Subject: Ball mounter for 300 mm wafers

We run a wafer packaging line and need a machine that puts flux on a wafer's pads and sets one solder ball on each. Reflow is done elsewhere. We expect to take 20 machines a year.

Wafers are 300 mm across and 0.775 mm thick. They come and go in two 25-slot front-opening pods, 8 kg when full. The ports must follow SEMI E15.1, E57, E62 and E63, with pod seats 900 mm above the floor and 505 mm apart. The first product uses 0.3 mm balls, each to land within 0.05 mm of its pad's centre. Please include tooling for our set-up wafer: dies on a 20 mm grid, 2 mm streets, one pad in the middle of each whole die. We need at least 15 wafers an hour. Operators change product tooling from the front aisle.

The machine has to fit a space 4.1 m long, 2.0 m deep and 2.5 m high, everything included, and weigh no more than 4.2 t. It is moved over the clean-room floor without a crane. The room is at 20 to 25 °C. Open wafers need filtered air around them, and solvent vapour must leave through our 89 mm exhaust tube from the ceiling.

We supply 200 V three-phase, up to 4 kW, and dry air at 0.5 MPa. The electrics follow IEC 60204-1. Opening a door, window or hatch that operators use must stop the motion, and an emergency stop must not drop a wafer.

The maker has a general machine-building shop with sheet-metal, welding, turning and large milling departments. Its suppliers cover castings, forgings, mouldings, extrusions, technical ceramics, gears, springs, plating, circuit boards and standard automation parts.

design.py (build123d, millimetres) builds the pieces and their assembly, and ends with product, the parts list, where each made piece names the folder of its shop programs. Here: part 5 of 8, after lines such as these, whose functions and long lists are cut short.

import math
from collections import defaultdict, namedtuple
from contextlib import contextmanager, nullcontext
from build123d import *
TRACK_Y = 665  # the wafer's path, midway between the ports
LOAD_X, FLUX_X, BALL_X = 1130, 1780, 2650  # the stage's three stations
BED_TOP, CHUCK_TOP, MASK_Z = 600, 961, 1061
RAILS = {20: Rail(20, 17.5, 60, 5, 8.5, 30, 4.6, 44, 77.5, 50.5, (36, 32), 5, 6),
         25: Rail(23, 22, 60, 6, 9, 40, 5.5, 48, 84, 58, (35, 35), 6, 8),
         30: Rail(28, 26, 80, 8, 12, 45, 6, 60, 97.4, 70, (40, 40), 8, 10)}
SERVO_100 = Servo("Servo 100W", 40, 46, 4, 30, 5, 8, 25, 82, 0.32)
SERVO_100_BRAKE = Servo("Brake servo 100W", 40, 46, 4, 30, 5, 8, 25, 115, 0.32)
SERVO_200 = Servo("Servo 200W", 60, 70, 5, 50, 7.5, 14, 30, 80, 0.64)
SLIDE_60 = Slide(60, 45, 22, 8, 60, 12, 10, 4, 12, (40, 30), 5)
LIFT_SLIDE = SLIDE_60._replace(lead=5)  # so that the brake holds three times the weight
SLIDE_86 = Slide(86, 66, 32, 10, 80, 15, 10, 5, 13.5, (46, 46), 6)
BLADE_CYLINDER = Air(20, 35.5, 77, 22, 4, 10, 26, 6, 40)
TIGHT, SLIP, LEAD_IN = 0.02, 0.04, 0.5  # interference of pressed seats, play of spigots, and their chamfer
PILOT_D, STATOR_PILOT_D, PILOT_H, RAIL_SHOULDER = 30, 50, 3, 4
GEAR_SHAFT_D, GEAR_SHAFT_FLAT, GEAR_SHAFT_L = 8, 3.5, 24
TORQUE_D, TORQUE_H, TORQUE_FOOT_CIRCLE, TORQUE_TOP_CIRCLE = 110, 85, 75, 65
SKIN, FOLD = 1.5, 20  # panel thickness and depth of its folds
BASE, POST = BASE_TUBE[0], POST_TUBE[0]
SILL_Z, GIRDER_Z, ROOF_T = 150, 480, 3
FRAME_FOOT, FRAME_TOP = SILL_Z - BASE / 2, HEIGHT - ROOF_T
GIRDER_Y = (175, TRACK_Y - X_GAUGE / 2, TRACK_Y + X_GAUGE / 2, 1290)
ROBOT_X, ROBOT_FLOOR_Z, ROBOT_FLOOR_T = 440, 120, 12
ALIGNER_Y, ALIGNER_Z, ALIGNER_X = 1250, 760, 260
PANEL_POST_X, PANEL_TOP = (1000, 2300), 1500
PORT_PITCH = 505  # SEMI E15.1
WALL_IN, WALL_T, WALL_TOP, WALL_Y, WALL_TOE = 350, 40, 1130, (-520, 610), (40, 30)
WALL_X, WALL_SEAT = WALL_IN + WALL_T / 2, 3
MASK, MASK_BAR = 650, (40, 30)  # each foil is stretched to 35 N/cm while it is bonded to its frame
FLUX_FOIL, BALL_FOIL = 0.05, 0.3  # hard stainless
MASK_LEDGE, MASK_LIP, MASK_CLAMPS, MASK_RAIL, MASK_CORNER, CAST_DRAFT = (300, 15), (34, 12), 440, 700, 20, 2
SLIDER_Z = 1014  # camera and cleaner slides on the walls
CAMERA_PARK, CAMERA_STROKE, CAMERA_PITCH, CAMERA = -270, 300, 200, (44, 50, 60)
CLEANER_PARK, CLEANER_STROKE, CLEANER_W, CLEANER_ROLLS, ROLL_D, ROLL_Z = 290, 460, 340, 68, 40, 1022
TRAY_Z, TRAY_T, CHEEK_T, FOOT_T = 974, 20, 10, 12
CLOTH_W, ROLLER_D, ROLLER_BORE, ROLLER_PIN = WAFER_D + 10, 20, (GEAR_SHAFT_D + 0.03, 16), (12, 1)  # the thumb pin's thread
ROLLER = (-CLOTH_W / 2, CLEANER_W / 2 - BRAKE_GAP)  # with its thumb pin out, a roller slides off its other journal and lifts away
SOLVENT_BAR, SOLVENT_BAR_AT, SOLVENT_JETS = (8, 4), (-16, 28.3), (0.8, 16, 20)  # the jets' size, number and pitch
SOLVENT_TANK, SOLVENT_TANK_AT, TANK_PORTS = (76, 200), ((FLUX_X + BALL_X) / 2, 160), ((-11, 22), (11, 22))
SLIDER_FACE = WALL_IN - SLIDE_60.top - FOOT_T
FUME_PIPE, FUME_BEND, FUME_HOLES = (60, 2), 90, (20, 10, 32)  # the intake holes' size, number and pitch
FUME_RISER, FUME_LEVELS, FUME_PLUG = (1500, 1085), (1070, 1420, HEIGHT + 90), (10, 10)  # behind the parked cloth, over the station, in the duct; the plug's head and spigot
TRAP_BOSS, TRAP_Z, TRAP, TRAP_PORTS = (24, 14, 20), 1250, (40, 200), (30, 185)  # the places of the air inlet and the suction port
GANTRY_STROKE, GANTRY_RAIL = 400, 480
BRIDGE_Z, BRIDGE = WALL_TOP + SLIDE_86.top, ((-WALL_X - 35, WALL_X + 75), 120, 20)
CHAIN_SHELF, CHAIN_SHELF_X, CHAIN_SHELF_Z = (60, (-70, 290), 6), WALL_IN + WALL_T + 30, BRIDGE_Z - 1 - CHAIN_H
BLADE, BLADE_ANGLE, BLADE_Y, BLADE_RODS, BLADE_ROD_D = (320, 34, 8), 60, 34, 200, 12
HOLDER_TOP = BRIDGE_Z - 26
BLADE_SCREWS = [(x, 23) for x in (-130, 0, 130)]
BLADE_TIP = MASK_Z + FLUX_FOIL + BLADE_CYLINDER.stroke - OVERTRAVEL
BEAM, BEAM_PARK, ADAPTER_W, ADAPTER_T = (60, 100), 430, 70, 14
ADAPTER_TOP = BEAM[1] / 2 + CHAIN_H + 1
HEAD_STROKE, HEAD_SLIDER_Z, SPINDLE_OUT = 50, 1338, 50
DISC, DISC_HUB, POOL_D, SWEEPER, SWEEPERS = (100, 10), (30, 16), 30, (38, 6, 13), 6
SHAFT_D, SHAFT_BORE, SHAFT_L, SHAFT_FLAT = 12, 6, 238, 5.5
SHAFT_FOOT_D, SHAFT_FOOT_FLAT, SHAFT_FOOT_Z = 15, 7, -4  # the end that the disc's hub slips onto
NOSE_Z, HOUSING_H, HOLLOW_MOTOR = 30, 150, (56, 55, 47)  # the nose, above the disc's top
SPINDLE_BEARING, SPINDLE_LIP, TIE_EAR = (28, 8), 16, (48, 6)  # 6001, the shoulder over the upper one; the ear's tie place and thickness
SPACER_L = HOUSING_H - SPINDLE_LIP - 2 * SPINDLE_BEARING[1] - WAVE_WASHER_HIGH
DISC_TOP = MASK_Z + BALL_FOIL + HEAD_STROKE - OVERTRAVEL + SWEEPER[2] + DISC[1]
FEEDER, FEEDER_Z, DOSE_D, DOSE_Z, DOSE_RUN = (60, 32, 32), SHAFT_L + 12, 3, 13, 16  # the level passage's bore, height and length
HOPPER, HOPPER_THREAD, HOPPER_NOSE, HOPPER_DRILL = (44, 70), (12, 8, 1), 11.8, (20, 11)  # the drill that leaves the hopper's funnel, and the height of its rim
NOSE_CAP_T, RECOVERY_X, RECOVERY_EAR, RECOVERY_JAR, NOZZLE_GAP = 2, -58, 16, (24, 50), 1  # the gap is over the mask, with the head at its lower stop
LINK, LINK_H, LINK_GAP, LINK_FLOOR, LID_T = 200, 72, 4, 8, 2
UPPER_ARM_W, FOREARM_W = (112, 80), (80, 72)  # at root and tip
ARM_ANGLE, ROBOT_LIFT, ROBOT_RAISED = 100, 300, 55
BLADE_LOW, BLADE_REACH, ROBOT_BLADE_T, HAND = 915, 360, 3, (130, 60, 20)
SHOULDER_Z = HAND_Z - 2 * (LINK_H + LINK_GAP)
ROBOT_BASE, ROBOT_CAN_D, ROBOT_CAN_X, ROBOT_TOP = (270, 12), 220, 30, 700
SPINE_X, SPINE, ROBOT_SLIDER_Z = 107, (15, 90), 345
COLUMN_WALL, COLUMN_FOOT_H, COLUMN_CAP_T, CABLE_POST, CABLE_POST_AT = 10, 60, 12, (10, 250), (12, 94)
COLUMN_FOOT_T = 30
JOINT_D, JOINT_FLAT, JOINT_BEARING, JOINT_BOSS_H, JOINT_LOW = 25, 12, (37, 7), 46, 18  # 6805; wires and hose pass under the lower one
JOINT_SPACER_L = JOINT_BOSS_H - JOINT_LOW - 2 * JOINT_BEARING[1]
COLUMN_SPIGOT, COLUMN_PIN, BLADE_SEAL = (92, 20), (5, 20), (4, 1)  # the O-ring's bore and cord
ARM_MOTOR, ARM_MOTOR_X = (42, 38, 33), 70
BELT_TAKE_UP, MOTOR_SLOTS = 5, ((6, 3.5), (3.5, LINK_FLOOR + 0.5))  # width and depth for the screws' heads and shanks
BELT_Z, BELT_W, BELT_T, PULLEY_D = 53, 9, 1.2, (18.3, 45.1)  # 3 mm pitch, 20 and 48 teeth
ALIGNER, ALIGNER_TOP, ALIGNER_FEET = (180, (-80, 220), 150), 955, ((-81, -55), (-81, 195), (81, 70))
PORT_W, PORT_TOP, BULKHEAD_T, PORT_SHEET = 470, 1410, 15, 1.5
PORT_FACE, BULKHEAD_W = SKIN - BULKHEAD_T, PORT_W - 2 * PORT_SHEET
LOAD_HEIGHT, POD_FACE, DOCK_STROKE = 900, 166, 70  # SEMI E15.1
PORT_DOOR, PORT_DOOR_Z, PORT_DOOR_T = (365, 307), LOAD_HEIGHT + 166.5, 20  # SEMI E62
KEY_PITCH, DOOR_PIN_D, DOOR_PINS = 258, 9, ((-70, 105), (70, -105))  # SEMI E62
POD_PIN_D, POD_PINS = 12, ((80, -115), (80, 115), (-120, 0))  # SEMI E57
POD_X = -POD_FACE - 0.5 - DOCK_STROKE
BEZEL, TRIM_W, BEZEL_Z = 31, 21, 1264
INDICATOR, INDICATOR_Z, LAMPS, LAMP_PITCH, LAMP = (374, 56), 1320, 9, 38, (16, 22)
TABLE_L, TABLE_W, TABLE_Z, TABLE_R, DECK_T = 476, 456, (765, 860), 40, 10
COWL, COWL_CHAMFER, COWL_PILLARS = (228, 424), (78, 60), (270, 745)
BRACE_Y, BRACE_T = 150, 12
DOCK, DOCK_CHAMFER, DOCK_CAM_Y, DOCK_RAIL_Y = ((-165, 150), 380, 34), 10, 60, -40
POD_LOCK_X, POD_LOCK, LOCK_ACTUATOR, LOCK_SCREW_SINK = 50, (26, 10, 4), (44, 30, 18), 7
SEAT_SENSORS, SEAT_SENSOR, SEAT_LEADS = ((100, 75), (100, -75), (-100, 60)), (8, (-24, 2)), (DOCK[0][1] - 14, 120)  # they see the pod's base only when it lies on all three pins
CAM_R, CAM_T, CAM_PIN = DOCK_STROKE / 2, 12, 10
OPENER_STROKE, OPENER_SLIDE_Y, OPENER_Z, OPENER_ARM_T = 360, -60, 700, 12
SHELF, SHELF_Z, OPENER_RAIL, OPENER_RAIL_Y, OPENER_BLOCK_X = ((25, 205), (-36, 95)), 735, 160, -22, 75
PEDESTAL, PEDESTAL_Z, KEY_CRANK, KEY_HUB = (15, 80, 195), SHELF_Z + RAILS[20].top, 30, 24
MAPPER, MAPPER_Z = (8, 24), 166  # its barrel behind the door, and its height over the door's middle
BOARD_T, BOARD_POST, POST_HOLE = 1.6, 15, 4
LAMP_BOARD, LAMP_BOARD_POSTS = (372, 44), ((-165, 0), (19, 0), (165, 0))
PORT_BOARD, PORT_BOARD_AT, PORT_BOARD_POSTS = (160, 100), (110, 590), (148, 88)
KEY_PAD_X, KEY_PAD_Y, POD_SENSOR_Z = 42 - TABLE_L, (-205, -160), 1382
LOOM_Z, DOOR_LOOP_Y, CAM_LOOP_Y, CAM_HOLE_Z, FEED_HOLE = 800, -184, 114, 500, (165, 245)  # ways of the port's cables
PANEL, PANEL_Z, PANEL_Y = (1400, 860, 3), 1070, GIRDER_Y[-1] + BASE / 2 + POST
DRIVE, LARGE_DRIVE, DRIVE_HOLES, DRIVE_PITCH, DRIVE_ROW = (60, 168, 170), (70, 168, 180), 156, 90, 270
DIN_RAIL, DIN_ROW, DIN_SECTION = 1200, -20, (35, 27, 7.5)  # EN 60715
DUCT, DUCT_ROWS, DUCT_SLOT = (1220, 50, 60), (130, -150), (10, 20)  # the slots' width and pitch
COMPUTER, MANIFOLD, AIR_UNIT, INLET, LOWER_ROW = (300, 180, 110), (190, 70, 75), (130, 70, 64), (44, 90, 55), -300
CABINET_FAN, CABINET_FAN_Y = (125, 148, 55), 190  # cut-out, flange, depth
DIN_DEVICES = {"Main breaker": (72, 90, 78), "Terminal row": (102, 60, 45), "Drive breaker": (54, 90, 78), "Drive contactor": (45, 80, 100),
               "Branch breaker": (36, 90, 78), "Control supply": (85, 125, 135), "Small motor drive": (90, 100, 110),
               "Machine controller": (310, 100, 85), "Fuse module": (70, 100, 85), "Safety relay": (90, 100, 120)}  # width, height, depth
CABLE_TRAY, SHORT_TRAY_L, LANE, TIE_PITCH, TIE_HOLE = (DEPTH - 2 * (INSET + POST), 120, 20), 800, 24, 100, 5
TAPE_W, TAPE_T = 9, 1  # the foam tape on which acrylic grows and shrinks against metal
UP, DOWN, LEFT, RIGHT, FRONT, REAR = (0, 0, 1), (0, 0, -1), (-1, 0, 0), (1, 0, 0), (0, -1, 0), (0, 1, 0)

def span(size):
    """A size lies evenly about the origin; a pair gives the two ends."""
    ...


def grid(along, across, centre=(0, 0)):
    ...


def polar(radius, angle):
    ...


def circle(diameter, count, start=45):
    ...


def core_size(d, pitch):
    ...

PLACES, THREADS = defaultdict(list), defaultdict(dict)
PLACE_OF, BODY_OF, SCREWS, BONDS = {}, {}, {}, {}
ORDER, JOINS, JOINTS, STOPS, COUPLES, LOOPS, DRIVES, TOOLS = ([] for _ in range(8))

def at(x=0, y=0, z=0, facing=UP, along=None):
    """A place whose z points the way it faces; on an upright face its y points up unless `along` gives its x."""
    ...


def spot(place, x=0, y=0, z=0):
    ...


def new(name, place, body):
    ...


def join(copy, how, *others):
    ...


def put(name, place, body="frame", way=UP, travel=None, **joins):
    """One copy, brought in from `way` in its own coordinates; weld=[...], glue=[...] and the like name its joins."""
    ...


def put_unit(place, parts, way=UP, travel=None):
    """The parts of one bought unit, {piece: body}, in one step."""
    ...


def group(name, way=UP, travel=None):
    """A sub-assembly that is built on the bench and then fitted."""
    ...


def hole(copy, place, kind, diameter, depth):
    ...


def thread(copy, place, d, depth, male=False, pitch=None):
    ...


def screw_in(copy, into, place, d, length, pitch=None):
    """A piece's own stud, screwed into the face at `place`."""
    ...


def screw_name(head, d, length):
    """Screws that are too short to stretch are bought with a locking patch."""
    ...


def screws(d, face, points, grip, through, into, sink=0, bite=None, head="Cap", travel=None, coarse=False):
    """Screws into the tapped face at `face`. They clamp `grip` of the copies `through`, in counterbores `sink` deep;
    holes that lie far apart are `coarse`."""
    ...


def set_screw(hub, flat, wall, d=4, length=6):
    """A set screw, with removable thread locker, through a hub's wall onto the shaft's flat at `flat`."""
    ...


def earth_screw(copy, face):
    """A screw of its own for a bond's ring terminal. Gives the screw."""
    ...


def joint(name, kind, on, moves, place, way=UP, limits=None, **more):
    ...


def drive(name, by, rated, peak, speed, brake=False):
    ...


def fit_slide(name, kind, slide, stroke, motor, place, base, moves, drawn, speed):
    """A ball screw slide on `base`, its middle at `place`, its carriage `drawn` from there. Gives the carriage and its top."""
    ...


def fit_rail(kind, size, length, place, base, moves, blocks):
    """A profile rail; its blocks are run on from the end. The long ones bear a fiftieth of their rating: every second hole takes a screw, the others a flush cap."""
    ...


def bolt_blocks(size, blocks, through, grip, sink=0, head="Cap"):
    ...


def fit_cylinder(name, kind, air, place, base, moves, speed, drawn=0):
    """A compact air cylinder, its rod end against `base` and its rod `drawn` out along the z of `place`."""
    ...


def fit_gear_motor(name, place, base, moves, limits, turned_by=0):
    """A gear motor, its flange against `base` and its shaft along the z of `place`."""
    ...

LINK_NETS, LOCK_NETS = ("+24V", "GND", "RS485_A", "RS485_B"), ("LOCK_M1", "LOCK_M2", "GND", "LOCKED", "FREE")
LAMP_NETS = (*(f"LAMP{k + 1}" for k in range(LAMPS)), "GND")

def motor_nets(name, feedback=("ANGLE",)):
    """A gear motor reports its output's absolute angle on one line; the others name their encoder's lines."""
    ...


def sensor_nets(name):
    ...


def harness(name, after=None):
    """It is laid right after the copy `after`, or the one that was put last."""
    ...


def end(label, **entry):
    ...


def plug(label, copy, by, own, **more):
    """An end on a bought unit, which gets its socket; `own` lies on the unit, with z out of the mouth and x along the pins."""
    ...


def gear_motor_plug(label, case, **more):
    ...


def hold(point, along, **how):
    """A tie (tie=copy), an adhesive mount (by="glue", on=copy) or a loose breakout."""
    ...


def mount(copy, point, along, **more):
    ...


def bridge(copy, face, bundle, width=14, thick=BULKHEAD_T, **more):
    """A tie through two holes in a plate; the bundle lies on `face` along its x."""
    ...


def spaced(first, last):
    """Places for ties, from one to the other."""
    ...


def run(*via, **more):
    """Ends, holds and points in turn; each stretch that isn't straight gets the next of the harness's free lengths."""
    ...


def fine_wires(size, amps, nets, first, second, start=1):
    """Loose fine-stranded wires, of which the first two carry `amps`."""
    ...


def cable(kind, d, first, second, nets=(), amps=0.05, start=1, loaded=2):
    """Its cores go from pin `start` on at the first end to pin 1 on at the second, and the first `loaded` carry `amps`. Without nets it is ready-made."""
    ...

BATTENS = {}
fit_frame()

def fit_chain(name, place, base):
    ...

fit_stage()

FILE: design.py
def fit_station(name, x, foil, thickness, park, speed):
    """Walls, mask, cameras and the slide and rail of the bridge. Gives the right wall and a function that bolts the bridge to the carriage and the rail's block."""
    station, middle, walls, rails = at(x, TRACK_Y), park - GANTRY_STROKE / 2, [], []
    for side, kind in ((-1, "Left"), (1, "Right")):
        with group(f"{name} wall with shelf") if side > 0 else nullcontext():
            wall = put(f"{kind} station wall", station * at(side * WALL_X, 0, BED_TOP))
            if side > 0:
                shelf = put("Chain shelf", station * at(CHAIN_SHELF_X, middle, CHAIN_SHELF_Z), way=RIGHT, weld=[wall])
        screws(12, PLACE_OF[wall] * Pos(0, 0, -WALL_SEAT), [(0, WALL_Y[0] - 22), (0, WALL_Y[1] + 22)], WALL_TOE[1] + WALL_SEAT, [wall], "Bed-1")
        rail = put("Mask rail", station * at(side * WALL_IN, 0, MASK_Z, along=(side, 0, 0)), way=LEFT)
        screws(6, PLACE_OF[rail] * at(WALL_SEAT, 0, 17, LEFT), grid(400, 0), 17 + WALL_SEAT, [rail], wall, 7.5)
        stop = station * at(side * (MASK / 2 - 10), MASK / 2 + 4, MASK_Z + sum(MASK_LIP))
        hole(rail, stop, "reamed", 8 - TIGHT, MASK_LIP[1])
        put("Mask stop", stop * Pos(0, 0, -40), press=[rail])
        walls.append(wall)
        rails.append(rail)
    body = f"{name} cameras"
    carriage, top = fit_slide(body, "Slide 300", SLIDE_60, CAMERA_STROKE, SERVO_100, station * at(-WALL_IN, CAMERA_PARK + CAMERA_STROKE / 2, SLIDER_Z, RIGHT, REAR), walls[0], body, -CAMERA_STROKE / 2, 400)
    with group(body, RIGHT, 60):
        beam, foot = put("Camera beam", station * at(0, CAMERA_PARK, SLIDER_Z), body), put("Slider foot", top, body, DOWN)
        screws(5, top * at(z=FOOT_T, facing=DOWN), grid(0, 40), FOOT_T - 6, [foot], beam, 6)
        for offset in span(CAMERA_PITCH):
            camera = put("Alignment camera", PLACE_OF[beam] * at(offset, -8, along=LEFT), body, REAR)
            screws(4, PLACE_OF[camera] * at(facing=FRONT), grid(0, 40), 16, [beam], camera, bite=9)
    screws(5, top, grid(*SLIDE_60.holes), FOOT_T, [foot], carriage)
    with group(f"{name} mask", FRONT, 700):
        frame = put("Mask frame", station * at(z=MASK_Z + thickness))
        sheet = put(foil, station * at(z=MASK_Z), way=DOWN, glue=[frame])
        if name == "ball":
            put("Ball mask ribs", PLACE_OF[sheet], way=DOWN, glue=[sheet])
    for side, rail in zip((-1, 1), rails):
        for y, kind, high, length in zip(span(MASK_CLAMPS), ("screw", "plunger"), (20, 24), (20, 22)):  # the rear ones are beyond an arm's length
            clamp = put(f"Mask clamp {kind}", station * at(side * (MASK / 2 - 12), y, MASK_Z + thickness + MASK_BAR[1]), travel=50)
            thread(clamp, PLACE_OF[clamp] * Pos(0, 0, high), 8, length, male=True)
            thread(rail, station * at(side * (MASK / 2 - 12), y, MASK_Z + sum(MASK_LIP)), 8, MASK_LIP[1] + 2.5)
    axis, body = ("squeegee Y", "squeegee bridge") if name == "flux" else ("head Y", "gantry")
    carriage, top = fit_slide(axis, "Gantry slide", SLIDE_86, GANTRY_STROKE, SERVO_200, station * at(-WALL_X, middle, WALL_TOP, along=FRONT), walls[0], body, -GANTRY_STROKE / 2, speed)
    (runner,) = fit_rail("Gantry", 20, GANTRY_RAIL, station * at(WALL_X, middle, WALL_TOP, along=REAR), walls[1], body, [GANTRY_STROKE / 2])
    riser = put("Gantry riser", PLACE_OF[runner] * Pos(0, 0, RAILS[20].top), body)
    fit_chain("Gantry drag chain", PLACE_OF[shelf] * at(along=REAR), shelf)

    def bolt_bridge(bridge):
        screws(6, top, grid(*SLIDE_86.holes), BRIDGE[2], [bridge], carriage)
        bolt_blocks(20, [runner], [bridge, riser], BRIDGE[2] + SLIDE_86.top - RAILS[20].top - 2, 2)

    return walls[1], bolt_bridge


def fit_cleaner(wall):
    carriage, top = fit_slide("cleaner", "Cleaner slide", SLIDE_60, CLEANER_STROKE, SERVO_100, at(FLUX_X + WALL_IN, TRACK_Y + CLEANER_PARK - CLEANER_STROKE / 2, SLIDER_Z, LEFT, REAR), wall, "cleaner", CLEANER_STROKE / 2, 100)
    unit = at(FLUX_X, TRACK_Y + CLEANER_PARK, ROLL_Z)
    with group("cleaner", LEFT, 60):
        tray, foot = put("Cleaner tray", unit * at(z=TRAY_Z - ROLL_Z), "cleaner"), put("Cleaner foot", top, "cleaner", DOWN)
        screws(6, PLACE_OF[tray] * at(SLIDER_FACE, 0, TRAY_T - 7, RIGHT), [(y, 0) for y in (-18, 0, 18)], FOOT_T - 7, [foot], tray, 7, 15)
        for side, name in ((-1, "Cleaner cheek"), (1, "Cleaner motor cheek")):
            cheek = put(name, unit * at(side * (CLEANER_W + CHEEK_T) / 2), "cleaner", (side, 0, 0), 30)
            screws(4, PLACE_OF[cheek] * at(z=TRAY_Z + TRAY_T - ROLL_Z, facing=DOWN), grid(0, 96), TRAY_T - 5, [tray], cheek, 5, 10)
            if side < 0:
                with group("suction bar"):
                    bar, rollers = put("Suction bar", unit, "cleaner"), []
                    screw_in(put("Suction elbow", unit, "cleaner", DOWN), bar, unit * at(facing=DOWN), 12, 8, 1)
            screws(4, unit * at(side * CLEANER_W / 2, facing=(side, 0, 0)), grid(0, (8, 22)), CHEEK_T, [cheek], bar, coarse=True)  # room to set it against the mask
        dowel = put("Roller dowel", unit * at(CLEANER_W / 2 + CHEEK_T, -CLEANER_ROLLS / 2, 0, LEFT), "cleaner", DOWN, 30, press=[cheek])
        hole(cheek, PLACE_OF[dowel] * at(facing=DOWN), "reamed", GEAR_SHAFT_D - TIGHT, CHEEK_T)
        brake = put("Roll brake washer", unit * at(CLEANER_W / 2, -CLEANER_ROLLS / 2, 0, LEFT), "cleaner", travel=30)  # keeps the cloth taut
        for y, body in zip(span(CLEANER_ROLLS), ("cloth supply", "cloth take-up")):
            with group(body):
                rollers.append(put("Cloth roller", unit * at(0, y), body))
                put("Cloth roll", unit * at(0, y), body, LEFT, CLEANER_W, press=rollers[-1:])
            ORDER[-1] = {"put": ["@" + body], "path": [[(CLOTH_W - CLEANER_W) / 2 + 1, 0, 0], [0, 2 * y, 0], [0, 0, 100]]}
            for x, facing in zip(ROLLER, (LEFT, RIGHT)):
                hole(rollers[-1], unit * at(x, y, 0, facing), "reamed", *ROLLER_BORE)
            pin = put("Roller pin", unit * at(-CLEANER_W / 2 - CHEEK_T, y, 0, LEFT), "cleaner", travel=40)
            screw_in(pin, "Cleaner cheek-1", PLACE_OF[pin], ROLLER_PIN[0], CHEEK_T, ROLLER_PIN[1])
        joint("cloth supply", "hinge", "cleaner", "cloth supply", PLACE_OF[rollers[0]], LEFT, holds_by=[brake, rollers[0]])
        tube = put("Solvent bar", unit * at(0, *SOLVENT_BAR_AT) * Rot(30, 0, 0), "cleaner", LEFT, CLEANER_W + 30, glue=[cheek])
        shut, inlet = (PLACE_OF[tube] * at(side * (CLEANER_W / 2 + CHEEK_T), facing=(side, 0, 0)) for side in (-1, 1))
        thread(tube, shut, 5, 6)
        put(screw_name("Set", 5, 5), shut, "cleaner", glue=[tube])  # a plug, set in thread sealant
        screw_in(put("Solvent fitting", inlet, "cleaner", travel=20), tube, inlet, 5, 4)
    screws(5, top, grid(*SLIDE_60.holes), FOOT_T, [foot], carriage)
    shaft = fit_gear_motor("cloth take-up", PLACE_OF[rollers[1]] * at(CLEANER_W / 2 + CHEEK_T, facing=LEFT, along=DOWN), cheek, "cloth take-up", None)
    set_screw(rollers[1], PLACE_OF[shaft] * at(-GEAR_SHAFT_FLAT, 0, 18, LEFT), 10 - GEAR_SHAFT_FLAT)
    ORDER.append({"put": [new("Cloth web", unit, "cleaner")], "in_place": "wound"})  # one cloth with both rolls, which runs as they turn
    tank = put("Solvent tank", at(*SOLVENT_TANK_AT, BED_TOP))
    screws(4, PLACE_OF[tank], grid(0, SOLVENT_TANK[0] + 22), 4, [tank], "Bed-1")

def fit_fume_pipe(wall):
    foot, (d, count, pitch) = at(*FUME_RISER, FUME_LEVELS[0]), FUME_HOLES
    with group("fume pipe"):
        pipe = put("Fume pipe", foot)
        for k in range(count):
            hole(pipe, foot * at(FLUX_X - FUME_RISER[0] + (k - (count - 1) / 2) * pitch, facing=(0, -1, -1)) * Pos(0, 0, FUME_PIPE[0] / 2), "clearance", d, 6)
        cap = put("Fume pipe plug", at(FLUX_X + WALL_IN, FUME_RISER[1], FUME_LEVELS[0], RIGHT), weld=[pipe])
        side = at(FUME_RISER[0], FUME_RISER[1] + FUME_PIPE[0] / 2, TRAP_Z, REAR)
        hole(pipe, side, "clearance", TRAP_BOSS[2], 6)
        boss = put("Trap boss", side * Pos(0, 0, TRAP_BOSS[1]), weld=[pipe])
        screw_in(put("Flux trap", PLACE_OF[boss]), boss, PLACE_OF[boss], 16, 10, 1.5)
        hole(boss, PLACE_OF[boss], "core", core_size(16, 1.5), 2 * TRAP_BOSS[1])
    screws(8, PLACE_OF[cap], [(0, 0)], WALL_T - 20, [wall], cap, 20, 10)


def fit_flux_station():
    wall, bolt_bridge = fit_station("flux", FLUX_X, "Flux mask foil", FLUX_FOIL, GANTRY_STROKE / 2, 100)
    fit_cleaner(wall)
    fit_fume_pipe(wall)
    with group("squeegees"):
        bridge = put("Squeegee bridge", at(FLUX_X, TRACK_Y + GANTRY_STROKE / 2, BRIDGE_Z), "squeegee bridge")
        for body, along in (("rear blade", RIGHT), ("front blade", LEFT)):
            line = at(FLUX_X, TRACK_Y + GANTRY_STROKE / 2, along=along) * Pos(0, BLADE_Y, 0)
            put("Squeegee bush", line * at(-BLADE_RODS / 2, 0, BRIDGE_Z), "squeegee bridge", press=[bridge])
            ram = fit_cylinder(body, "Blade cylinder", BLADE_CYLINDER, at(*spot(line, z=BRIDGE_Z + BRIDGE[2]), DOWN, REAR), bridge, body, 100)
            cell = put("Blade load cell", line * at(z=HOLDER_TOP), body, DOWN)
            screw_in(cell, ram, PLACE_OF[cell] * at(z=20, facing=DOWN), 6, 8)
            holder = put("Blade holder", line * at(0, 14, BLADE_TIP), body, DOWN)
            screw_in(cell, holder, PLACE_OF[cell], 6, 8)
            for x in span(BLADE_RODS):
                guide = put("Squeegee guide rod", line * at(x, 0, HOLDER_TOP), body)
                screw_in(guide, holder, PLACE_OF[guide], 8, 12)
            put("Squeegee bush", line * at(BLADE_RODS / 2, 0, BRIDGE_Z), "squeegee bridge", glue=[bridge])
            seat = PLACE_OF[holder] * Rot(0, 0, 180) * Rot(BLADE_ANGLE, 0, 0)
            blade, clamp = put("Flux blade", seat, body, travel=40), put("Blade clamp", seat * Pos(0, 0, BLADE[2]), body, travel=40)
            screws(4, seat, BLADE_SCREWS, BLADE[2] + 3, [clamp, blade], holder)
    bolt_bridge(bridge)


def fit_ball_station():
    _, bolt_bridge = fit_station("ball", BALL_X, "Ball mask foil", BALL_FOIL, BEAM_PARK, 200)
    beam = put("Gantry beam", at(BALL_X, TRACK_Y + BEAM_PARK, BRIDGE_Z), "gantry")
    bolt_bridge(beam)
    carriage, top = fit_slide("head X", "Gantry slide", SLIDE_86, GANTRY_STROKE, SERVO_200, PLACE_OF[beam] * at(0, -BEAM[0] / 2, BEAM[1] / 2, FRONT), beam, "head carriage", -GANTRY_STROKE / 2, 200)
    fit_chain("Gantry drag chain", PLACE_OF[beam] * at(z=BEAM[1], along=LEFT), beam)
    with group("head adapter", FRONT):
        adapter = put("Head adapter", top, "head carriage")
        put("Head chain carrier", Pos(*spot(top, y=ADAPTER_TOP)), "head carriage", weld=[adapter])
    screws(6, top, grid(*SLIDE_86.holes), ADAPTER_T - 7, [adapter], carriage, 7, 13)
    rise = HEAD_SLIDER_Z - HEAD_STROKE / 2 - BRIDGE_Z - BEAM[1] / 2
    carriage, top = fit_slide("head Z", "Head slide", SLIDE_60, HEAD_STROKE, SERVO_100_BRAKE, top * at(0, rise, ADAPTER_T, along=REAR), adapter, "head", HEAD_STROKE / 2, 50)
    axis = at(*spot(top, z=SPINDLE_OUT)[:2], DISC_TOP)
    housing = put("Spindle housing", axis * at(z=NOSE_Z), "head", FRONT)
    screws(5, top, grid(*SLIDE_60.holes), 8, [housing], carriage, 6)
    BONDS["head", "work"] = earth_screw(housing, axis * at(HOLLOW_MOTOR[0] / 2, 0, NOSE_Z + HOUSING_H - 45, RIGHT))
    seat, nose = axis * at(z=NOSE_Z + HOUSING_H), axis * at(z=NOSE_Z)
    bearing, wide = {"Spindle bearing outer": "head", "Spindle bearing inner": "disc"}, SPINDLE_BEARING[1]
    hole(housing, nose * at(facing=DOWN), "reamed", SPINDLE_BEARING[0] + 0.02, HOUSING_H - SPINDLE_LIP)
    with group("spindle", DOWN, SHAFT_L):
        shaft = put("Hollow shaft", axis, "disc")
        _, lower = put_unit(nose, bearing, travel=SHAFT_L)
        put("Spindle spacer", nose * Pos(0, 0, wide), "disc", travel=SHAFT_L)
        _, upper = put_unit(nose * Pos(0, 0, wide + SPACER_L), bearing)
        put("Spindle wave washer", nose * Pos(0, 0, 2 * wide + SPACER_L), "head")
    join(shaft, "press", lower, upper)
    cap = put("Spindle nose cap", nose, "head", DOWN, 40)
    screws(3, nose * at(facing=DOWN), grid(44, 0), NOSE_CAP_T, [cap], housing, head="Button")
    put("Recovery nozzle", nose * Pos(RECOVERY_X, 0, 0), "head", DOWN, 20, glue=[housing])
    jar = put("Recovery jar", nose * Pos(RECOVERY_X, 0, RECOVERY_EAR), "head", travel=20)
    screw_in(jar, housing, PLACE_OF[jar], 5, 4)
    case, rotor = put_unit(seat, {"Head motor case": "head", "Head motor rotor": "disc"})
    screws(4, seat, grid(HOLLOW_MOTOR[2], HOLLOW_MOTOR[2]), HOLLOW_MOTOR[1] - 12, [case], housing)
    set_screw(rotor, seat * at(0, -SHAFT_FLAT, HOLLOW_MOTOR[1] - 5, FRONT), 12 - SHAFT_FLAT)
    joint("head spin", "hinge", "head", "disc", seat, DOWN)
    drive("head spin", (case, rotor), 0.4, 1.2, 720)
    with group("disc", DOWN, 25):
        disc = put("Head disc", axis, "disc")
        for k in range(SWEEPERS):
            put("Sweeper", axis * Rot(0, 0, 360 * k / SWEEPERS) * Pos(0, POOL_D / 2, -DISC[1] - SWEEPER[2]), "disc", DOWN, glue=[disc])
    set_screw(disc, axis * at(0, -SHAFT_FOOT_FLAT, DISC_HUB[1] / 2, FRONT), DISC_HUB[0] / 2 - SHAFT_FOOT_FLAT)
    with group("ball feeder"):
        seat = axis * at(z=FEEDER_Z)
        feeder = put("Feeder block", seat, "head")
        put("Feed tube", seat, "head", DOWN, glue=[feeder])
        inlet = seat * at(-FEEDER[0] / 2, 0, DOSE_Z, LEFT)
        screw_in(put("Dose fitting", inlet, "head"), feeder, inlet, 5, 4)
        hopper = put("Ball hopper", seat * at(-DOSE_RUN, 0, FEEDER[2]), "head")
        screw_in(hopper, feeder, PLACE_OF[hopper], *HOPPER_THREAD)
        put("Hopper lid", PLACE_OF[hopper] * Pos(0, 0, HOPPER[1]), "head", rests=[hopper])
    screws(5, seat, grid(36, 0, (0, SPINDLE_OUT - 7)), FEEDER[2], [feeder], housing)


def fit_stations():
    first = len(ORDER)
    fit_flux_station()
    fit_ball_station()
    masks = [s for s in ORDER[first:] if "mask" in s.get("group", "") or s.get("put", [""])[0].startswith(("@flux mask", "@ball mask", "Mask clamp"))]
    ORDER[first:] = [s for s in ORDER[first:] if s not in masks] + masks  # the masks go in when the heads are on


fit_stations()


def fit_control_panel():
    face = at(sum(PANEL_POST_X) / 2, PANEL_Y + PANEL[2], PANEL_Z, REAR)
    panel = put("Mounting panel", face)
    put("Panel edge grommet", face, travel=20, snap=[panel])
    for k, x in enumerate(PANEL_POST_X, 1):
        screws(5, at(x, PANEL_Y, PANEL_Z, REAR), grid(0, PANEL[1] - 80), PANEL[2], [panel], f"Panel post-{k}")
    units = [("Wire duct", 0, y, grid(DUCT[0] - 300, 0), 2) for y in DUCT_ROWS]
    units.append(("Stage servo drive", -590, DRIVE_ROW, grid(0, DRIVE_HOLES), 3))
    units += [("Twin servo drive", k * DRIVE_PITCH - 500, DRIVE_ROW, grid(0, DRIVE_HOLES), 3) for k in range(7)]
    units.append(("Vision computer", 235, DRIVE_ROW, grid(0, COMPUTER[1] - 12), 3))
    for name, x, size in (("Supply inlet", -580, INLET), ("Valve manifold", 300, MANIFOLD), ("Air service unit", 530, AIR_UNIT)):
        units.append((name, x, LOWER_ROW, grid(0, size[1] - 12), 3))
    past_drives = LARGE_DRIVE[2] + 2  # long parts are lowered in between the drives and the rear frame
    for name, x, y, points, grip in units + [("DIN rail", 0, DIN_ROW, [(x, 0) for x in (-580, 0, 580)], 1)]:
        unit = put(name, face * Pos(x, y, 0), travel={"DIN rail": past_drives, "Wire duct": 70}.get(name, 60))
        screws(4, PLACE_OF[unit], points, grip, [unit], panel, bite=max(6, 8 - grip), travel=200, coarse=name in ("Wire duct", "DIN rail"))
    x = 15 - DIN_RAIL / 2
    for name, (width, *_) in DIN_DEVICES.items():
        for _ in range(2 if name in ("Drive contactor", "Branch breaker") else 1):
            device = put(name, face * Pos(x + width / 2, DIN_ROW, 0), travel=past_drives if name == "Terminal row" else 60, snap=[unit])
            if name == "Main breaker":
                ORDER[-1]["put"].append(new("Main breaker drive", PLACE_OF[device] * Pos(0, 0, DIN_DEVICES[name][2]), "isolator"))
            x += width + 12
    put("Cabinet fan", PLACE_OF["Cabinet floor-1"] * Pos(0, CABINET_FAN_Y, 0), snap=["Cabinet floor-1"])
    put("Earth stud", face * Pos(-400, -240, 0), weld=[panel])
    for name, x, z in (("stage", 1810, 720), ("head", 2070, 750)):
        BONDS[name, "panel"] = earth_screw(panel, at(x, PANEL_Y, z, FRONT))
    last = put("Earth stud", at(spot(face, -440)[0], GIRDER_Y[-1] + BASE / 2, GIRDER_Z, REAR), weld=[f"Bed girder-{len(GIRDER_Y)}"])
    for k, y in enumerate(DUCT_ROWS, 1):
        put("Duct cover", face * Pos(0, y, DUCT[2]), travel=past_drives - DUCT[2] + 20, snap=[f"Wire duct-{k}"])
    return last


PANEL_FITTED = fit_control_panel()  # the last step before the ducts are closed


def fit_link(name, widths, root, link, joint_name, next_body, limits):
    """Bearings, shaft, belt drive and lid in one link of the arm. Gives the shaft that carries the next."""
    body, tip, rings = BODY_OF[link], root * Pos(LINK, 0, 0), []
    for z in (JOINT_LOW, JOINT_BOSS_H - JOINT_BEARING[1]):
        if rings:
            put("Joint spacer", tip * Pos(0, 0, z - JOINT_SPACER_L), body)
        outer, inner = put_unit(tip * Pos(0, 0, z), {"Joint bearing outer": body, "Joint bearing inner": next_body})
        join(outer, "press", link)
        rings.append(inner)
    shaft = put("Joint shaft", tip * Rot(0, 0, -limits[2]), next_body, DOWN, press=rings)
    put("Wire way seal", tip * at(facing=DOWN, along=LEFT), body, travel=20, glue=[link])
    seat = root * Pos(ARM_MOTOR_X, 0, 0)
    with group(f"{joint_name} motor"):
        case, rotor = put_unit(seat, {"Arm motor case": body, "Arm motor shaft": f"{joint_name} motor"})
        small = put("Motor pulley", seat, f"{joint_name} motor")
        set_screw(small, seat * at(2.5, 0, BELT_Z + BELT_W / 2, RIGHT), PULLEY_D[0] / 2 - 2.5, 3, 3)
    screws(3, seat * at(z=LINK_FLOOR, facing=DOWN), grid(0, ARM_MOTOR[2]), LINK_FLOOR - MOTOR_SLOTS[0][1], [], case, travel=16)
    large = put("Joint pulley", PLACE_OF[shaft], next_body)
    set_screw(large, PLACE_OF[shaft] * at(JOINT_FLAT, 0, LINK_H, RIGHT), 18 - JOINT_FLAT, 3, 3)
    belt = new("Arm belt", seat, body)
    ORDER.append({"put": [belt], "in_place": "wound"})  # laid over the flanges with the motor slid in
    lid = put(f"{name} lid", root * Pos(0, 0, LINK_H - LID_T), body)
    screws(3, PLACE_OF[lid], [*grid(0, widths[0] - 8), (LINK + widths[1] / 2 - 4, 0)], LID_T, [lid], link, head="Button")
    joint(joint_name, "hinge", body, next_body, tip, UP, (limits[0] + limits[2], limits[1] + limits[2]))
    joint(f"{joint_name} motor", "hinge", body, f"{joint_name} motor", seat)
    COUPLES.append({"follows": f"{joint_name} motor", "drive": joint_name, "between": [small, large], "belt": belt})
    drive(joint_name, (case, rotor), 2, 4, 240)
    return shaft


def fit_robot():
    axis, raised = at(ROBOT_X, TRACK_Y), at(ROBOT_X, TRACK_Y, ROBOT_RAISED)
    with group("robot"):
        base = put("Robot base", axis * at(ROBOT_CAN_X, 0, ROBOT_FLOOR_Z))
        spine = put("Robot spine", axis * at(SPINE_X, 0, ROBOT_FLOOR_Z + ROBOT_BASE[1]))
        screws(6, PLACE_OF[spine] * at(SPINE[0] / 2, facing=DOWN), grid(0, 50), 5, [base], spine, 7, 15)
        post = put("Cable post", axis * at(*CABLE_POST_AT, ROBOT_FLOOR_Z + ROBOT_BASE[1]))
        screw_in(post, base, PLACE_OF[post], 6, 9)
        carriage, top = fit_slide("robot lift", "Lift slide", LIFT_SLIDE, ROBOT_LIFT, SERVO_100_BRAKE, axis * at(SPINE_X, 0, ROBOT_SLIDER_Z + ROBOT_LIFT / 2, LEFT, DOWN), spine, "robot column", ROBOT_LIFT / 2 - ROBOT_RAISED, 250)
        with group("robot column", LEFT):
            seat, foot = raised * at(z=SHOULDER_Z - TORQUE_H), put("Column foot", raised * at(z=ROBOT_SLIDER_Z), "robot column")
            column = put("Robot column", raised * at(z=ROBOT_SLIDER_Z + COLUMN_FOOT_H / 2 + 15), "robot column", weld=[foot])
            with group("shoulder motor"):
                cap = put("Column cap", seat, "robot column")
                stator, rotor = put_unit(seat, {"Torque motor stator": "robot column", "Torque motor rotor": "upper arm"})
                screws(5, seat * at(facing=DOWN), circle(TORQUE_FOOT_CIRCLE, 4, 0), COLUMN_CAP_T + COLUMN_SPIGOT[1], [cap], stator)
            for angle in (45, 135, 225):  # cross pins, drilled through wall and spigot together
                mouth = seat * Rot(0, 0, angle) * at(TORQUE_D / 2, 0, -COLUMN_CAP_T - COLUMN_SPIGOT[1] / 2, RIGHT)
                for copy in (column, cap):
                    hole(copy, mouth, "clearance", COLUMN_PIN[0], TORQUE_D / 2 - 20)
                put("Column pin", mouth * Pos(0, 0, -COLUMN_PIN[1] - 1), "robot column", press=[column, cap])
        screws(5, top, grid(*SLIDE_60.holes), COLUMN_FOOT_T, [foot], carriage)
    bolted = screws(8, PLACE_OF[base], circle(ROBOT_BASE[0] - 24, 4), ROBOT_BASE[1], [base], "Robot floor-1", bite=13, travel=700)
    put("Robot can", axis * at(ROBOT_CAN_X, 0, ROBOT_FLOOR_Z + ROBOT_BASE[1]), travel=700)
    lid = put("Robot top", axis * at(ROBOT_CAN_X, 0, ROBOT_TOP))
    screws(5, axis * at(SPINE_X + SPINE[0] / 2, 0, ROBOT_TOP - 8), grid(0, 50), 8, [lid], spine)
    shoulder = raised * at(z=SHOULDER_Z) * Rot(0, 0, ARM_ANGLE)
    elbow = shoulder * Pos(LINK, 0, LINK_H + LINK_GAP) * Rot(0, 0, -2 * ARM_ANGLE)
    wrist = elbow * Pos(LINK, 0, LINK_H + LINK_GAP) * Rot(0, 0, ARM_ANGLE)
    joint("robot shoulder", "hinge", "robot column", "upper arm", shoulder, UP, (-170, 170))
    drive("robot shoulder", (stator, rotor), 3, 9, 180)
    with group("upper arm"):
        link = put("Upper arm", shoulder, "upper arm")
        shaft = fit_link("Upper arm", UPPER_ARM_W, shoulder, link, "robot elbow", "forearm", (-350, -10, 2 * ARM_ANGLE))
        lidding = [ORDER.pop(-2), ORDER.pop()]
    hole(link, shoulder * at(facing=DOWN), "reamed", PILOT_D, PILOT_H + 0.5)
    screws(5, raised * at(z=SHOULDER_Z), circle(TORQUE_TOP_CIRCLE, 4, 0), LINK_FLOOR, [link], rotor)
    put("Shoulder loom bush", shoulder * Pos(0, 0, LINK_FLOOR), "upper arm", press=[link])
    ORDER.extend(lidding)
    with group("forearm"):
        link, below = put("Forearm", elbow, "forearm"), shaft
        shaft = fit_link("Forearm", FOREARM_W, elbow, link, "robot wrist", "hand", (-170, 170, -ARM_ANGLE))
        lidding = [ORDER.pop(-2), ORDER.pop()]
    screws(4, elbow, circle(16.5, 4), LINK_FLOOR, [link], below)
    put("Elbow loom bush", elbow * Pos(0, 0, LINK_FLOOR), "forearm", press=[link])
    ORDER.extend(lidding)
    with group("robot hand"):
        hand, barb = put("Robot hand", wrist, "hand"), put("Hose barb", wrist * at(facing=DOWN), "hand")
        screw_in(barb, hand, PLACE_OF[barb], 3, 3)
    screws(4, wrist, circle(16.5, 4), HAND[2] - 4, [hand], shaft, 4, 9)
    set_screw(hand, wrist * at(HAND[0] - 6, 0, HAND[2] / 2, RIGHT), 6, 5, 5)  # a plug, which its thread locker seals
    put("Blade O-ring", wrist * Pos(HAND[0] - 35, 0, HAND[2] - 0.375 * BLADE_SEAL[1]), "hand")
    with group("robot blade"):
        blade = put("Robot blade", wrist * Pos(BLADE_REACH, 0, HAND[2]), "hand")
        put("Robot blade cover", PLACE_OF[blade], "hand", DOWN, glue=[blade])
    screws(3, wrist * Pos(HAND[0] - 35, 0, HAND[2]), grid(30, 36), ROBOT_BLADE_T, [blade], hand, head="Button")
    TOOLS.append({"on": blade, "at": spot(PLACE_OF[blade], -40, 0, ROBOT_BLADE_T), "payload_kg": 0.13})
    body, spindle = put_unit(at(ALIGNER_X, ALIGNER_Y, ALIGNER_Z), {"Prealigner body": "frame", "Prealigner spindle": "prealigner"})
    screws(6, PLACE_OF[body], ALIGNER_FEET, 8, [body], "Aligner shelf-1", bite=12)
    joint("prealigner", "hinge", "frame", "prealigner", PLACE_OF[body] * Pos(0, 0, ALIGNER[2]))
    drive("prealigner", (body, spindle), 0.3, 0.6, 360)
    return bolted[-1]


ROBOT_OPEN = fit_robot()  # the last step before its can goes on


def fit_cam(name, top, plate, moves, rail_y):
    """Gear motor under `plate`, whose crank drives the body `moves` by a cross slot through half a turn."""
    hole(plate, top, "clearance", GEAR_SHAFT_D + 2, DECK_T)
    fit_gear_motor(name, top * at(z=-DECK_T, along=LEFT), plate, name, (-180, 0))
    crank = put("Cam crank", top * at(z=2, along=LEFT), name)
    hole(crank, PLACE_OF[crank] * Pos(0, 0, CAM_T), "reamed", GEAR_SHAFT_D, CAM_T)
    set_screw(crank, PLACE_OF[crank] * at(-GEAR_SHAFT_FLAT, 0, CAM_T / 2, LEFT), 11 - GEAR_SHAFT_FLAT)
    follower = put("Cam follower", PLACE_OF[crank] * Pos(CAM_R, 0, CAM_T), name)  # its roller is drawn in one with the stud
    thread(follower, PLACE_OF[follower], 5, 8, male=True)
    thread(crank, PLACE_OF[follower], 5, CAM_T)
    joint(moves, "slide", BODY_OF[plate], moves, top * Pos(-CAM_R, rail_y - DOCK_CAM_Y, 10), RIGHT, (0, DOCK_STROKE))
    LOOPS.append({"between": [moves, name], "type": "slot", "at": spot(PLACE_OF[follower], z=19), "axis": list(UP), "along": list(REAR)})


def fit_port_door(tag, port, body):
    centre = port * at(z=PORT_DOOR_Z)
    door, tips = put("Port door", centre, body), []
    for y, z in DOOR_PINS:
        pin = put("Door pin", centre * at(0, y, z, LEFT), body, press=[door])
        hole(door, PLACE_OF[pin], "reamed", DOOR_PIN_D - TIGHT, PORT_DOOR_T)
    for y, name in zip(span(KEY_PITCH), (f"{tag} second key", f"{tag} key")):
        hole(door, centre * at(0, y, 0, LEFT), "reamed", GEAR_SHAFT_D, PORT_DOOR_T)
        put("Latch key", centre * at(0, y, 0, LEFT), name)
        back = centre * at(PORT_DOOR_T, y, 0, RIGHT)
        crank = put("Key crank", back * Pos(0, 0, 0.1) * Rot(0, 0, -135), name)
        hole(crank, PLACE_OF[crank] * Pos(0, 0, KEY_HUB), "reamed", GEAR_SHAFT_D, KEY_HUB)
        set_screw(crank, centre * at(PORT_DOOR_T + 7, y, GEAR_SHAFT_FLAT), 10 - GEAR_SHAFT_FLAT)
        tips.append((crank, back * Pos(*polar(KEY_CRANK, -135), 6.1)))
    joint(f"{tag} second key", "hinge", body, f"{tag} second key", centre * at(10, -KEY_PITCH / 2, 0, RIGHT))
    link = put("Key rod", tips[1][1] * Pos(-KEY_PITCH / 2, 0, 0.2), f"{tag} key rod")
    for arm, tip in tips:
        hole(link, tip * Pos(0, 0, 3.2), "reamed", 6, 3)
        screw_in(put("Key rod pivot", tip, BODY_OF[arm]), arm, tip, 4, 5)
    mount = put("Key motor mount", back, body)
    hole(mount, back * Pos(0, 0, 36), "clearance", GEAR_SHAFT_D + 2, 10)
    screws(5, back, grid(36, 0, (0, 32)), 30, [mount], door, 6)
    fit_gear_motor(name, back * at(z=36, facing=DOWN), mount, name, (-90, 0), 90)
    set_screw(crank, centre * at(PORT_DOOR_T + 19, y, GEAR_SHAFT_FLAT), 10 - GEAR_SHAFT_FLAT)
    hole(mount, centre * at(PORT_DOOR_T + 19, y, 40), "clearance", 5, 16)
    joint(f"{tag} key rod", "hinge", name, f"{tag} key rod", tips[1][1] * Pos(0, 0, 1.7))
    LOOPS.append({"between": [f"{tag} key rod", f"{tag} second key"], "at": spot(tips[0][1], z=1.7), "axis": list(RIGHT)})
    mapper = put("Mapping sensor", centre * at(PORT_DOOR_T, 0, MAPPER_Z, RIGHT), body)
    screw_in(mapper, door, PLACE_OF[mapper], MAPPER[0], 4.4, 1)
    return door


def fit_board(name, face, points, base):
    """A circuit board, snapped onto posts that are screwed into `base`."""
    posts = [put("Board post", face * Pos(*point), travel=12) for point in points]
    for post in posts:
        screw_in(post, base, PLACE_OF[post], 4, 8)
    return put(name, face * Pos(0, 0, BOARD_POST), travel=12, snap=posts)


def wire_port(tag, port):
    """From the port's board: a loom up the bulkhead to table, head and door, and the opener cam's lead. Both hang in U loops behind the bulkhead."""
    def latest(name, back=0):
        return f"{name}-{len(PLACES[name]) - back}"

    def p(x, y, z):
        return spot(port, x, y, z)

    def socket(n):
        return end(f"J{n}", board=latest("Port control board"), ref=f"J{n}", keyed="by the lengths of the branches, and labels")

    def motor(label, back):
        return gear_motor_plug(label, latest("Gear motor case", back))

    bulkhead, brace, pedestal, inner = latest("Port bulkhead"), latest("Port brace", 1), latest("Opener pedestal"), BRACE_T / 2 - BRACE_Y
    harness(f"Port loom {tag[-1]}", latest("Port control board"))
    foot = bridge(bulkhead, port * at(0, 100, 725, LEFT, UP), 14)
    top = bridge(bulkhead, port * at(0, -65, LOOM_Z, LEFT, FRONT), 14)
    under_brace = {3: [p(-50, 150, 622), p(-50, 122, 645)], 4: [p(-42, 128, 640)]}
    for n in range(3, 11):
        run(socket(n), *under_brace.get(n, []), foot)
    run(foot, p(-9, 85, LOOM_Z - 15), bridge(bulkhead, port * at(0, 25, LOOM_Z, LEFT, FRONT), 14), top, cover="braid")

    near, far = (bridge(brace, port * at(x, inner, z, REAR, LEFT), 7) for x, z in ((-85, LOOM_Z), (-360, 834)))
    run(top, near, bridge(brace, port * at(-222, inner, (LOOM_Z + 834) / 2, REAR, (-5, 0, 1)), 7), far)
    for n, back, net in ((8, 1, "LOAD"), (9, 0, "UNLOAD")):
        run(far, p(-410, inner + 5, 825), plug(net.lower(), latest("Port key pad", back), "lead", at(facing=DOWN)))
        cable("2x0.14 cable", 3.5, f"J{n}", net.lower(), (net, "GND"), 0.01)
    run(near, p(-150, -110, 780), p(-170, -35, 780), plug("lock", latest("Lock actuator case"), "lead", at(z=-LOCK_ACTUATOR[2], facing=DOWN)))
    cable("5x0.14 robot cable", 4.3, "J5", "lock", LOCK_NETS, 0.13)
    run(foot, p(-50, 90, 770), p(-160, 65, 725), motor("dock", 0))
    cable("5x0.14 robot cable", 4.6, "J3", "dock", motor_nets("DOCK"), 0.42)

    plate, wired = latest("Dock plate"), latest("Placement sensor")
    drop = bridge(plate, PLACE_OF[plate] * at(DOCK[0][1] - 12, SEAT_LEADS[1], 8 - DOCK[2], LEFT, UP), 4, 10, 12, after=wired)
    run(socket(11), foot)
    run(foot, p(-35, 120, 790), p(-95, 120, 815), drop, cover="braid")
    for k, (out, *ways) in enumerate(((REAR,), (RIGHT, (126, 40, FRONT), (126, -45, FRONT)), (REAR, (70, 130, LEFT), (-50, 130, LEFT)))):
        sensor = plug(f"seat {k + 1}", latest("Placement sensor", 2 - k), "lead", at(z=SEAT_SENSOR[1][0] + 5, facing=out) * Pos(0, 0, SEAT_SENSOR[0] / 2))
        run(drop, *[mount(plate, spot(PLACE_OF[plate], x, y, -DECK_T - 1.5), way, after=wired) for x, y, way in ways], sensor)
        fine_wires("AWG28", 0.02, sensor_nets(f"SEAT{k + 1}"), "J11", sensor, 3 * k + 1)
    channel = TRIM_W / 2 - PORT_W / 2
    rise = [mount(bulkhead, p(-4.5, channel, z), UP) for z in spaced(880, 1240)]
    run(top, mount(bulkhead, p(-5, -136, LOOM_Z + 7), FRONT), p(-6, channel + 14, LOOM_Z + 27), *rise)
    run(rise[-1], end("lamps", board=latest("Port lamp board"), ref="J1"))
    run(rise[-1], mount(bulkhead, p(-2.3, channel + 20, INDICATOR_Z), UP), plug("pod", latest("Pod sensor"), "JST GH 3", at(-6.5, facing=DOWN)))
    cable("10x0.14 cable", 5.4, "J10", "lamps", LAMP_NETS, 0.01)
    cable("3x0.14 cable", 3.5, "J7", "pod", sensor_nets("POD"))

    wall = PORT_DOOR_T + PEDESTAL[0]
    fixed = bridge(bulkhead, port * at(BULKHEAD_T, DOOR_LOOP_Y, 610, RIGHT, DOWN), 7)
    hole(pedestal, port * at(wall, -41, LOOM_Z, RIGHT), "clearance", TIE_HOLE, PEDESTAL[0])
    moving, upper = hold(p(wall - PEDESTAL[0] / 2, -52, LOOM_Z), UP, tie=pedestal), bridge(pedestal, port * at(wall, 0, 885, RIGHT, UP), 7)
    run(top, p(-20, -150, LOOM_Z - 5), p(7, DOOR_LOOP_Y, LOOM_Z), p(32, DOOR_LOOP_Y, LOOM_Z - 40), fixed)
    run(fixed, p(24, -118, 510), moving, cover="braid")
    run(moving, p(42, -48, 835), upper)
    run(upper, mount(pedestal, p(wall + 2.8, 60, 950), (0, 1, 1)), hold(p(100, KEY_PITCH / 2 - 14.7, PORT_DOOR_Z - 14.7), RIGHT, tie=latest("Gear motor case", 1)),
        p(160, KEY_PITCH / 2 - 22, PORT_DOOR_Z - 22), motor("keys", 1))
    below, above = (mount(latest("Port door"), p(PORT_DOOR_T + 2.3, 0, PORT_DOOR_Z + z), UP) for z in (-72, 45))  # the lead arches over the key rod
    run(upper, p(wall + 3, 0, 955), below, p(44, 0, PORT_DOOR_Z - 22), above, p(60, 0, PORT_DOOR_Z + MAPPER_Z - 25),
        plug("mapper", latest("Mapping sensor"), "lead", at(z=MAPPER[1])))
    cable("5x0.14 robot cable", 4.6, "J4", "keys", motor_nets("KEY"), 0.42)
    cable("3x0.14 robot cable", 3.5, "J6", "mapper", sensor_nets("MAP"))

    harness(f"Opener cam lead {tag[-1]}", latest("Port control board"))
    fixed = bridge(bulkhead, port * at(BULKHEAD_T, CAM_LOOP_Y + 10, 450, RIGHT, DOWN), 4.6)
    run(socket(2), p(-55, CAM_LOOP_Y, CAM_HOLE_Z + 25), p(5, CAM_LOOP_Y, CAM_HOLE_Z + 3), p(28, CAM_LOOP_Y + 4, CAM_HOLE_Z - 15), fixed, p(65, 92, 385), motor("cam", 2))
    cable("5x0.14 robot cable", 4.6, "J2", "cam", motor_nets("OPEN"), 0.42)


def fit_port(tag, y):
    port, lift, opener, dock = at(PORT_FACE, y), f"{tag} elevator", f"{tag} opener", f"{tag} dock"
    with group(tag, LEFT, 400):
        bulkhead = put("Port bulkhead", port)
        for name, point in (("Loom grommet", (DOOR_LOOP_Y, LOOM_Z)), ("Loom grommet", (CAM_LOOP_Y, CAM_HOLE_Z)), ("Feed grommet", FEED_HOLE)):
            put(name, port * at(0, *point, LEFT), travel=30, snap=[bulkhead])
        carriage, top = fit_slide(lift, "Opener slide", LIFT_SLIDE, OPENER_STROKE, SERVO_100_BRAKE, port * at(0, OPENER_SLIDE_Y, OPENER_Z - OPENER_STROKE / 2, LEFT, DOWN), bulkhead, lift, -OPENER_STROKE / 2, 150)
        arm = put("Opener arm", port * at(z=OPENER_Z), lift, LEFT, 280)
        screws(5, top, grid(*SLIDE_60.holes), 12, [arm], carriage)
        deck = port * at(z=SHELF_Z)
        shelf = put("Opener shelf", deck, lift)
        screws(5, deck * Pos(0, 0, -DECK_T), grid((45, 185), 0), DECK_T - 6, [shelf], arm, 6)
        blocks = fit_rail("Dock", 20, OPENER_RAIL, deck * Pos(OPENER_BLOCK_X + CAM_R, OPENER_RAIL_Y, 0), shelf, opener, [-CAM_R])
        fit_cam(f"{tag} opener cam", deck * Pos(OPENER_BLOCK_X + CAM_R, DOCK_CAM_Y, 0), shelf, opener, OPENER_RAIL_Y)
        with group(f"{tag} door", RIGHT):
            door = fit_port_door(tag, port, opener)
        pedestal = put("Opener pedestal", port * at(z=PEDESTAL_Z), opener)
        ORDER[-1] = {"put": [pedestal], "path": [[0, 0, 12], [200, 0, 0]]}
        bolt_blocks(20, blocks, [pedestal], DECK_T)
        screws(6, port * at(PORT_DOOR_T, 0, PEDESTAL_Z + PEDESTAL[2] - 25, RIGHT), grid((-30, 90), 0), PEDESTAL[0], [pedestal], door)
        top, braces = port * at(z=TABLE_Z[1]), []
        for side in span(2 * BRACE_Y):
            braces.append(put("Port brace", top * Pos(0, side, -DECK_T), way=LEFT))
            screws(6, PLACE_OF[braces[-1]] * at(facing=RIGHT), grid(0, (-20, -180)), BULKHEAD_T - 7, [bulkhead], braces[-1], 7)
        deck = put("Port deck", top, way=LEFT)
        for brace in braces:
            screws(5, PLACE_OF[brace], grid((-110, -320), 0), DECK_T - 6, [deck], brace, 6)
        blocks = fit_rail("Dock", 20, OPENER_RAIL, top * Pos(POD_X + CAM_R, DOCK_RAIL_Y, 0), deck, dock, [-CAM_R])
        fit_cam(f"{tag} dock cam", top * Pos(POD_X + CAM_R, DOCK_CAM_Y, 0), deck, dock, DOCK_RAIL_Y)
        seat = port * at(POD_X, 0, LOAD_HEIGHT)
        with group(dock):
            plate, pins, under = put("Dock plate", seat, dock), [], seat * Pos(POD_LOCK_X, 0, -DECK_T)
            case, shaft = put_unit(under, {"Lock actuator case": dock, "Lock actuator shaft": f"{tag} pod lock"}, DOWN)
            screws(3, under * at(facing=DOWN), grid(34, 0), LOCK_ACTUATOR[2] - LOCK_SCREW_SINK, [case], plate, LOCK_SCREW_SINK)
            set_screw(put("Pod lock", seat * Pos(POD_LOCK_X, 0, 0), f"{tag} pod lock"), seat * at(POD_LOCK_X - 2.5, 0, 4.5, LEFT), 3.5, 3, 3)
            for point in SEAT_SENSORS:
                screw_in(put("Placement sensor", seat * Pos(*point), dock, DOWN), plate, seat * at(*point, -DECK_T, DOWN), SEAT_SENSOR[0], DECK_T, 1)
        joint(f"{tag} pod lock", "hinge", dock, f"{tag} pod lock", under, UP, (0, 90))
        drive(f"{tag} pod lock", (case, shaft), 0.3, 0.5, 180)
        bolt_blocks(20, blocks, [plate], DECK_T - 4, 4, "Button")
        for x, side in POD_PINS:
            pins.append(put("Pod pin", seat * Pos(x, side, 0), dock, press=[plate]))
            hole(plate, PLACE_OF[pins[-1]], "reamed", POD_PIN_D - TIGHT, DECK_T)
        pillars = [put("Cowl pillar", port * at(0, 0, z, LEFT)) for z in COWL_PILLARS]
        for pillar in pillars:
            screw_in(pillar, bulkhead, PLACE_OF[pillar], 8, 12)
        for side in KEY_PAD_Y:
            put("Port key pad", top * Pos(KEY_PAD_X, side, 0), glue=[deck])
        face = port * at(0, 0, INDICATOR_Z, LEFT)
        fit_board("Port lamp board", face, LAMP_BOARD_POSTS, bulkhead)
        fit_board("Port control board", port * at(0, *PORT_BOARD_AT, LEFT), grid(*PORT_BOARD_POSTS), bulkhead)
        for side, facing in ((1, UP), (-1, DOWN)):
            edge = port * at(BULKHEAD_T / 2, side * BULKHEAD_W / 2, (PORT_TOP + FRAME_FOOT) / 2, (0, side, 0))
            trim = put("Port trim" if side > 0 else "Port sensor trim", port * at(0, side * PORT_W / 2, (PORT_TOP + FRAME_FOOT) / 2, facing), way=REAR)
            screws(4, edge, grid(0, 970), PORT_SHEET, [trim], bulkhead, head="Button")
        edge = port * at(BULKHEAD_T / 2, -BULKHEAD_W / 2, POD_SENSOR_Z, FRONT)
        sensor = put("Pod sensor", edge * Pos(-4, 0, PORT_SHEET))
        screws(3, edge, grid(0, 40), 9 + PORT_SHEET, [sensor, trim], bulkhead, 3)
        hole(trim, edge * Pos(-10.5, 0, PORT_SHEET), "clearance", 9.2, PORT_SHEET)
        wire_port(tag, port)
        skirt = put("Port table skirt", top, way=LEFT, travel=480)
        for side in (-1, 1):
            screws(4, top * at(-TABLE_L / 2, side * (TABLE_W / 2 - PORT_SHEET), -DECK_T / 2, (0, side, 0)), grid(340, 0), PORT_SHEET, [skirt], deck, head="Button")
        cover = put("Port head cover", port * at(z=INDICATOR_Z), way=LEFT)
        screws(4, port * at(BULKHEAD_T / 2, 0, PORT_TOP - PORT_SHEET), grid(0, 340), PORT_SHEET, [cover], bulkhead, head="Button")
        with group(f"{tag} indicator", LEFT):
            panel = put("Indicator panel", face * Pos(0, 0, BEZEL + TAPE_T))
            put("Indicator diffuser", PLACE_OF[panel], way=DOWN, glue=[panel])
            put("Indicator tape", face * Pos(0, 0, BEZEL), way=DOWN, glue=[panel, cover])
    next(axis for axis in JOINTS if axis["name"] == lift)["after"] = {f"{tag} opener cam": -180}
    for side in (-1, 1):
        screws(8, port * at(BULKHEAD_T, side * 220, 0, RIGHT), [(0, z) for z in (300, 820, 1300)], FOLD, [BATTENS[LEFT, y + side * PORT_PITCH / 2]], bulkhead, bite=10, travel=220)
    TOOLS.append({"on": plate, "at": spot(seat), "payload_kg": 9})
    return seat, dock, pins
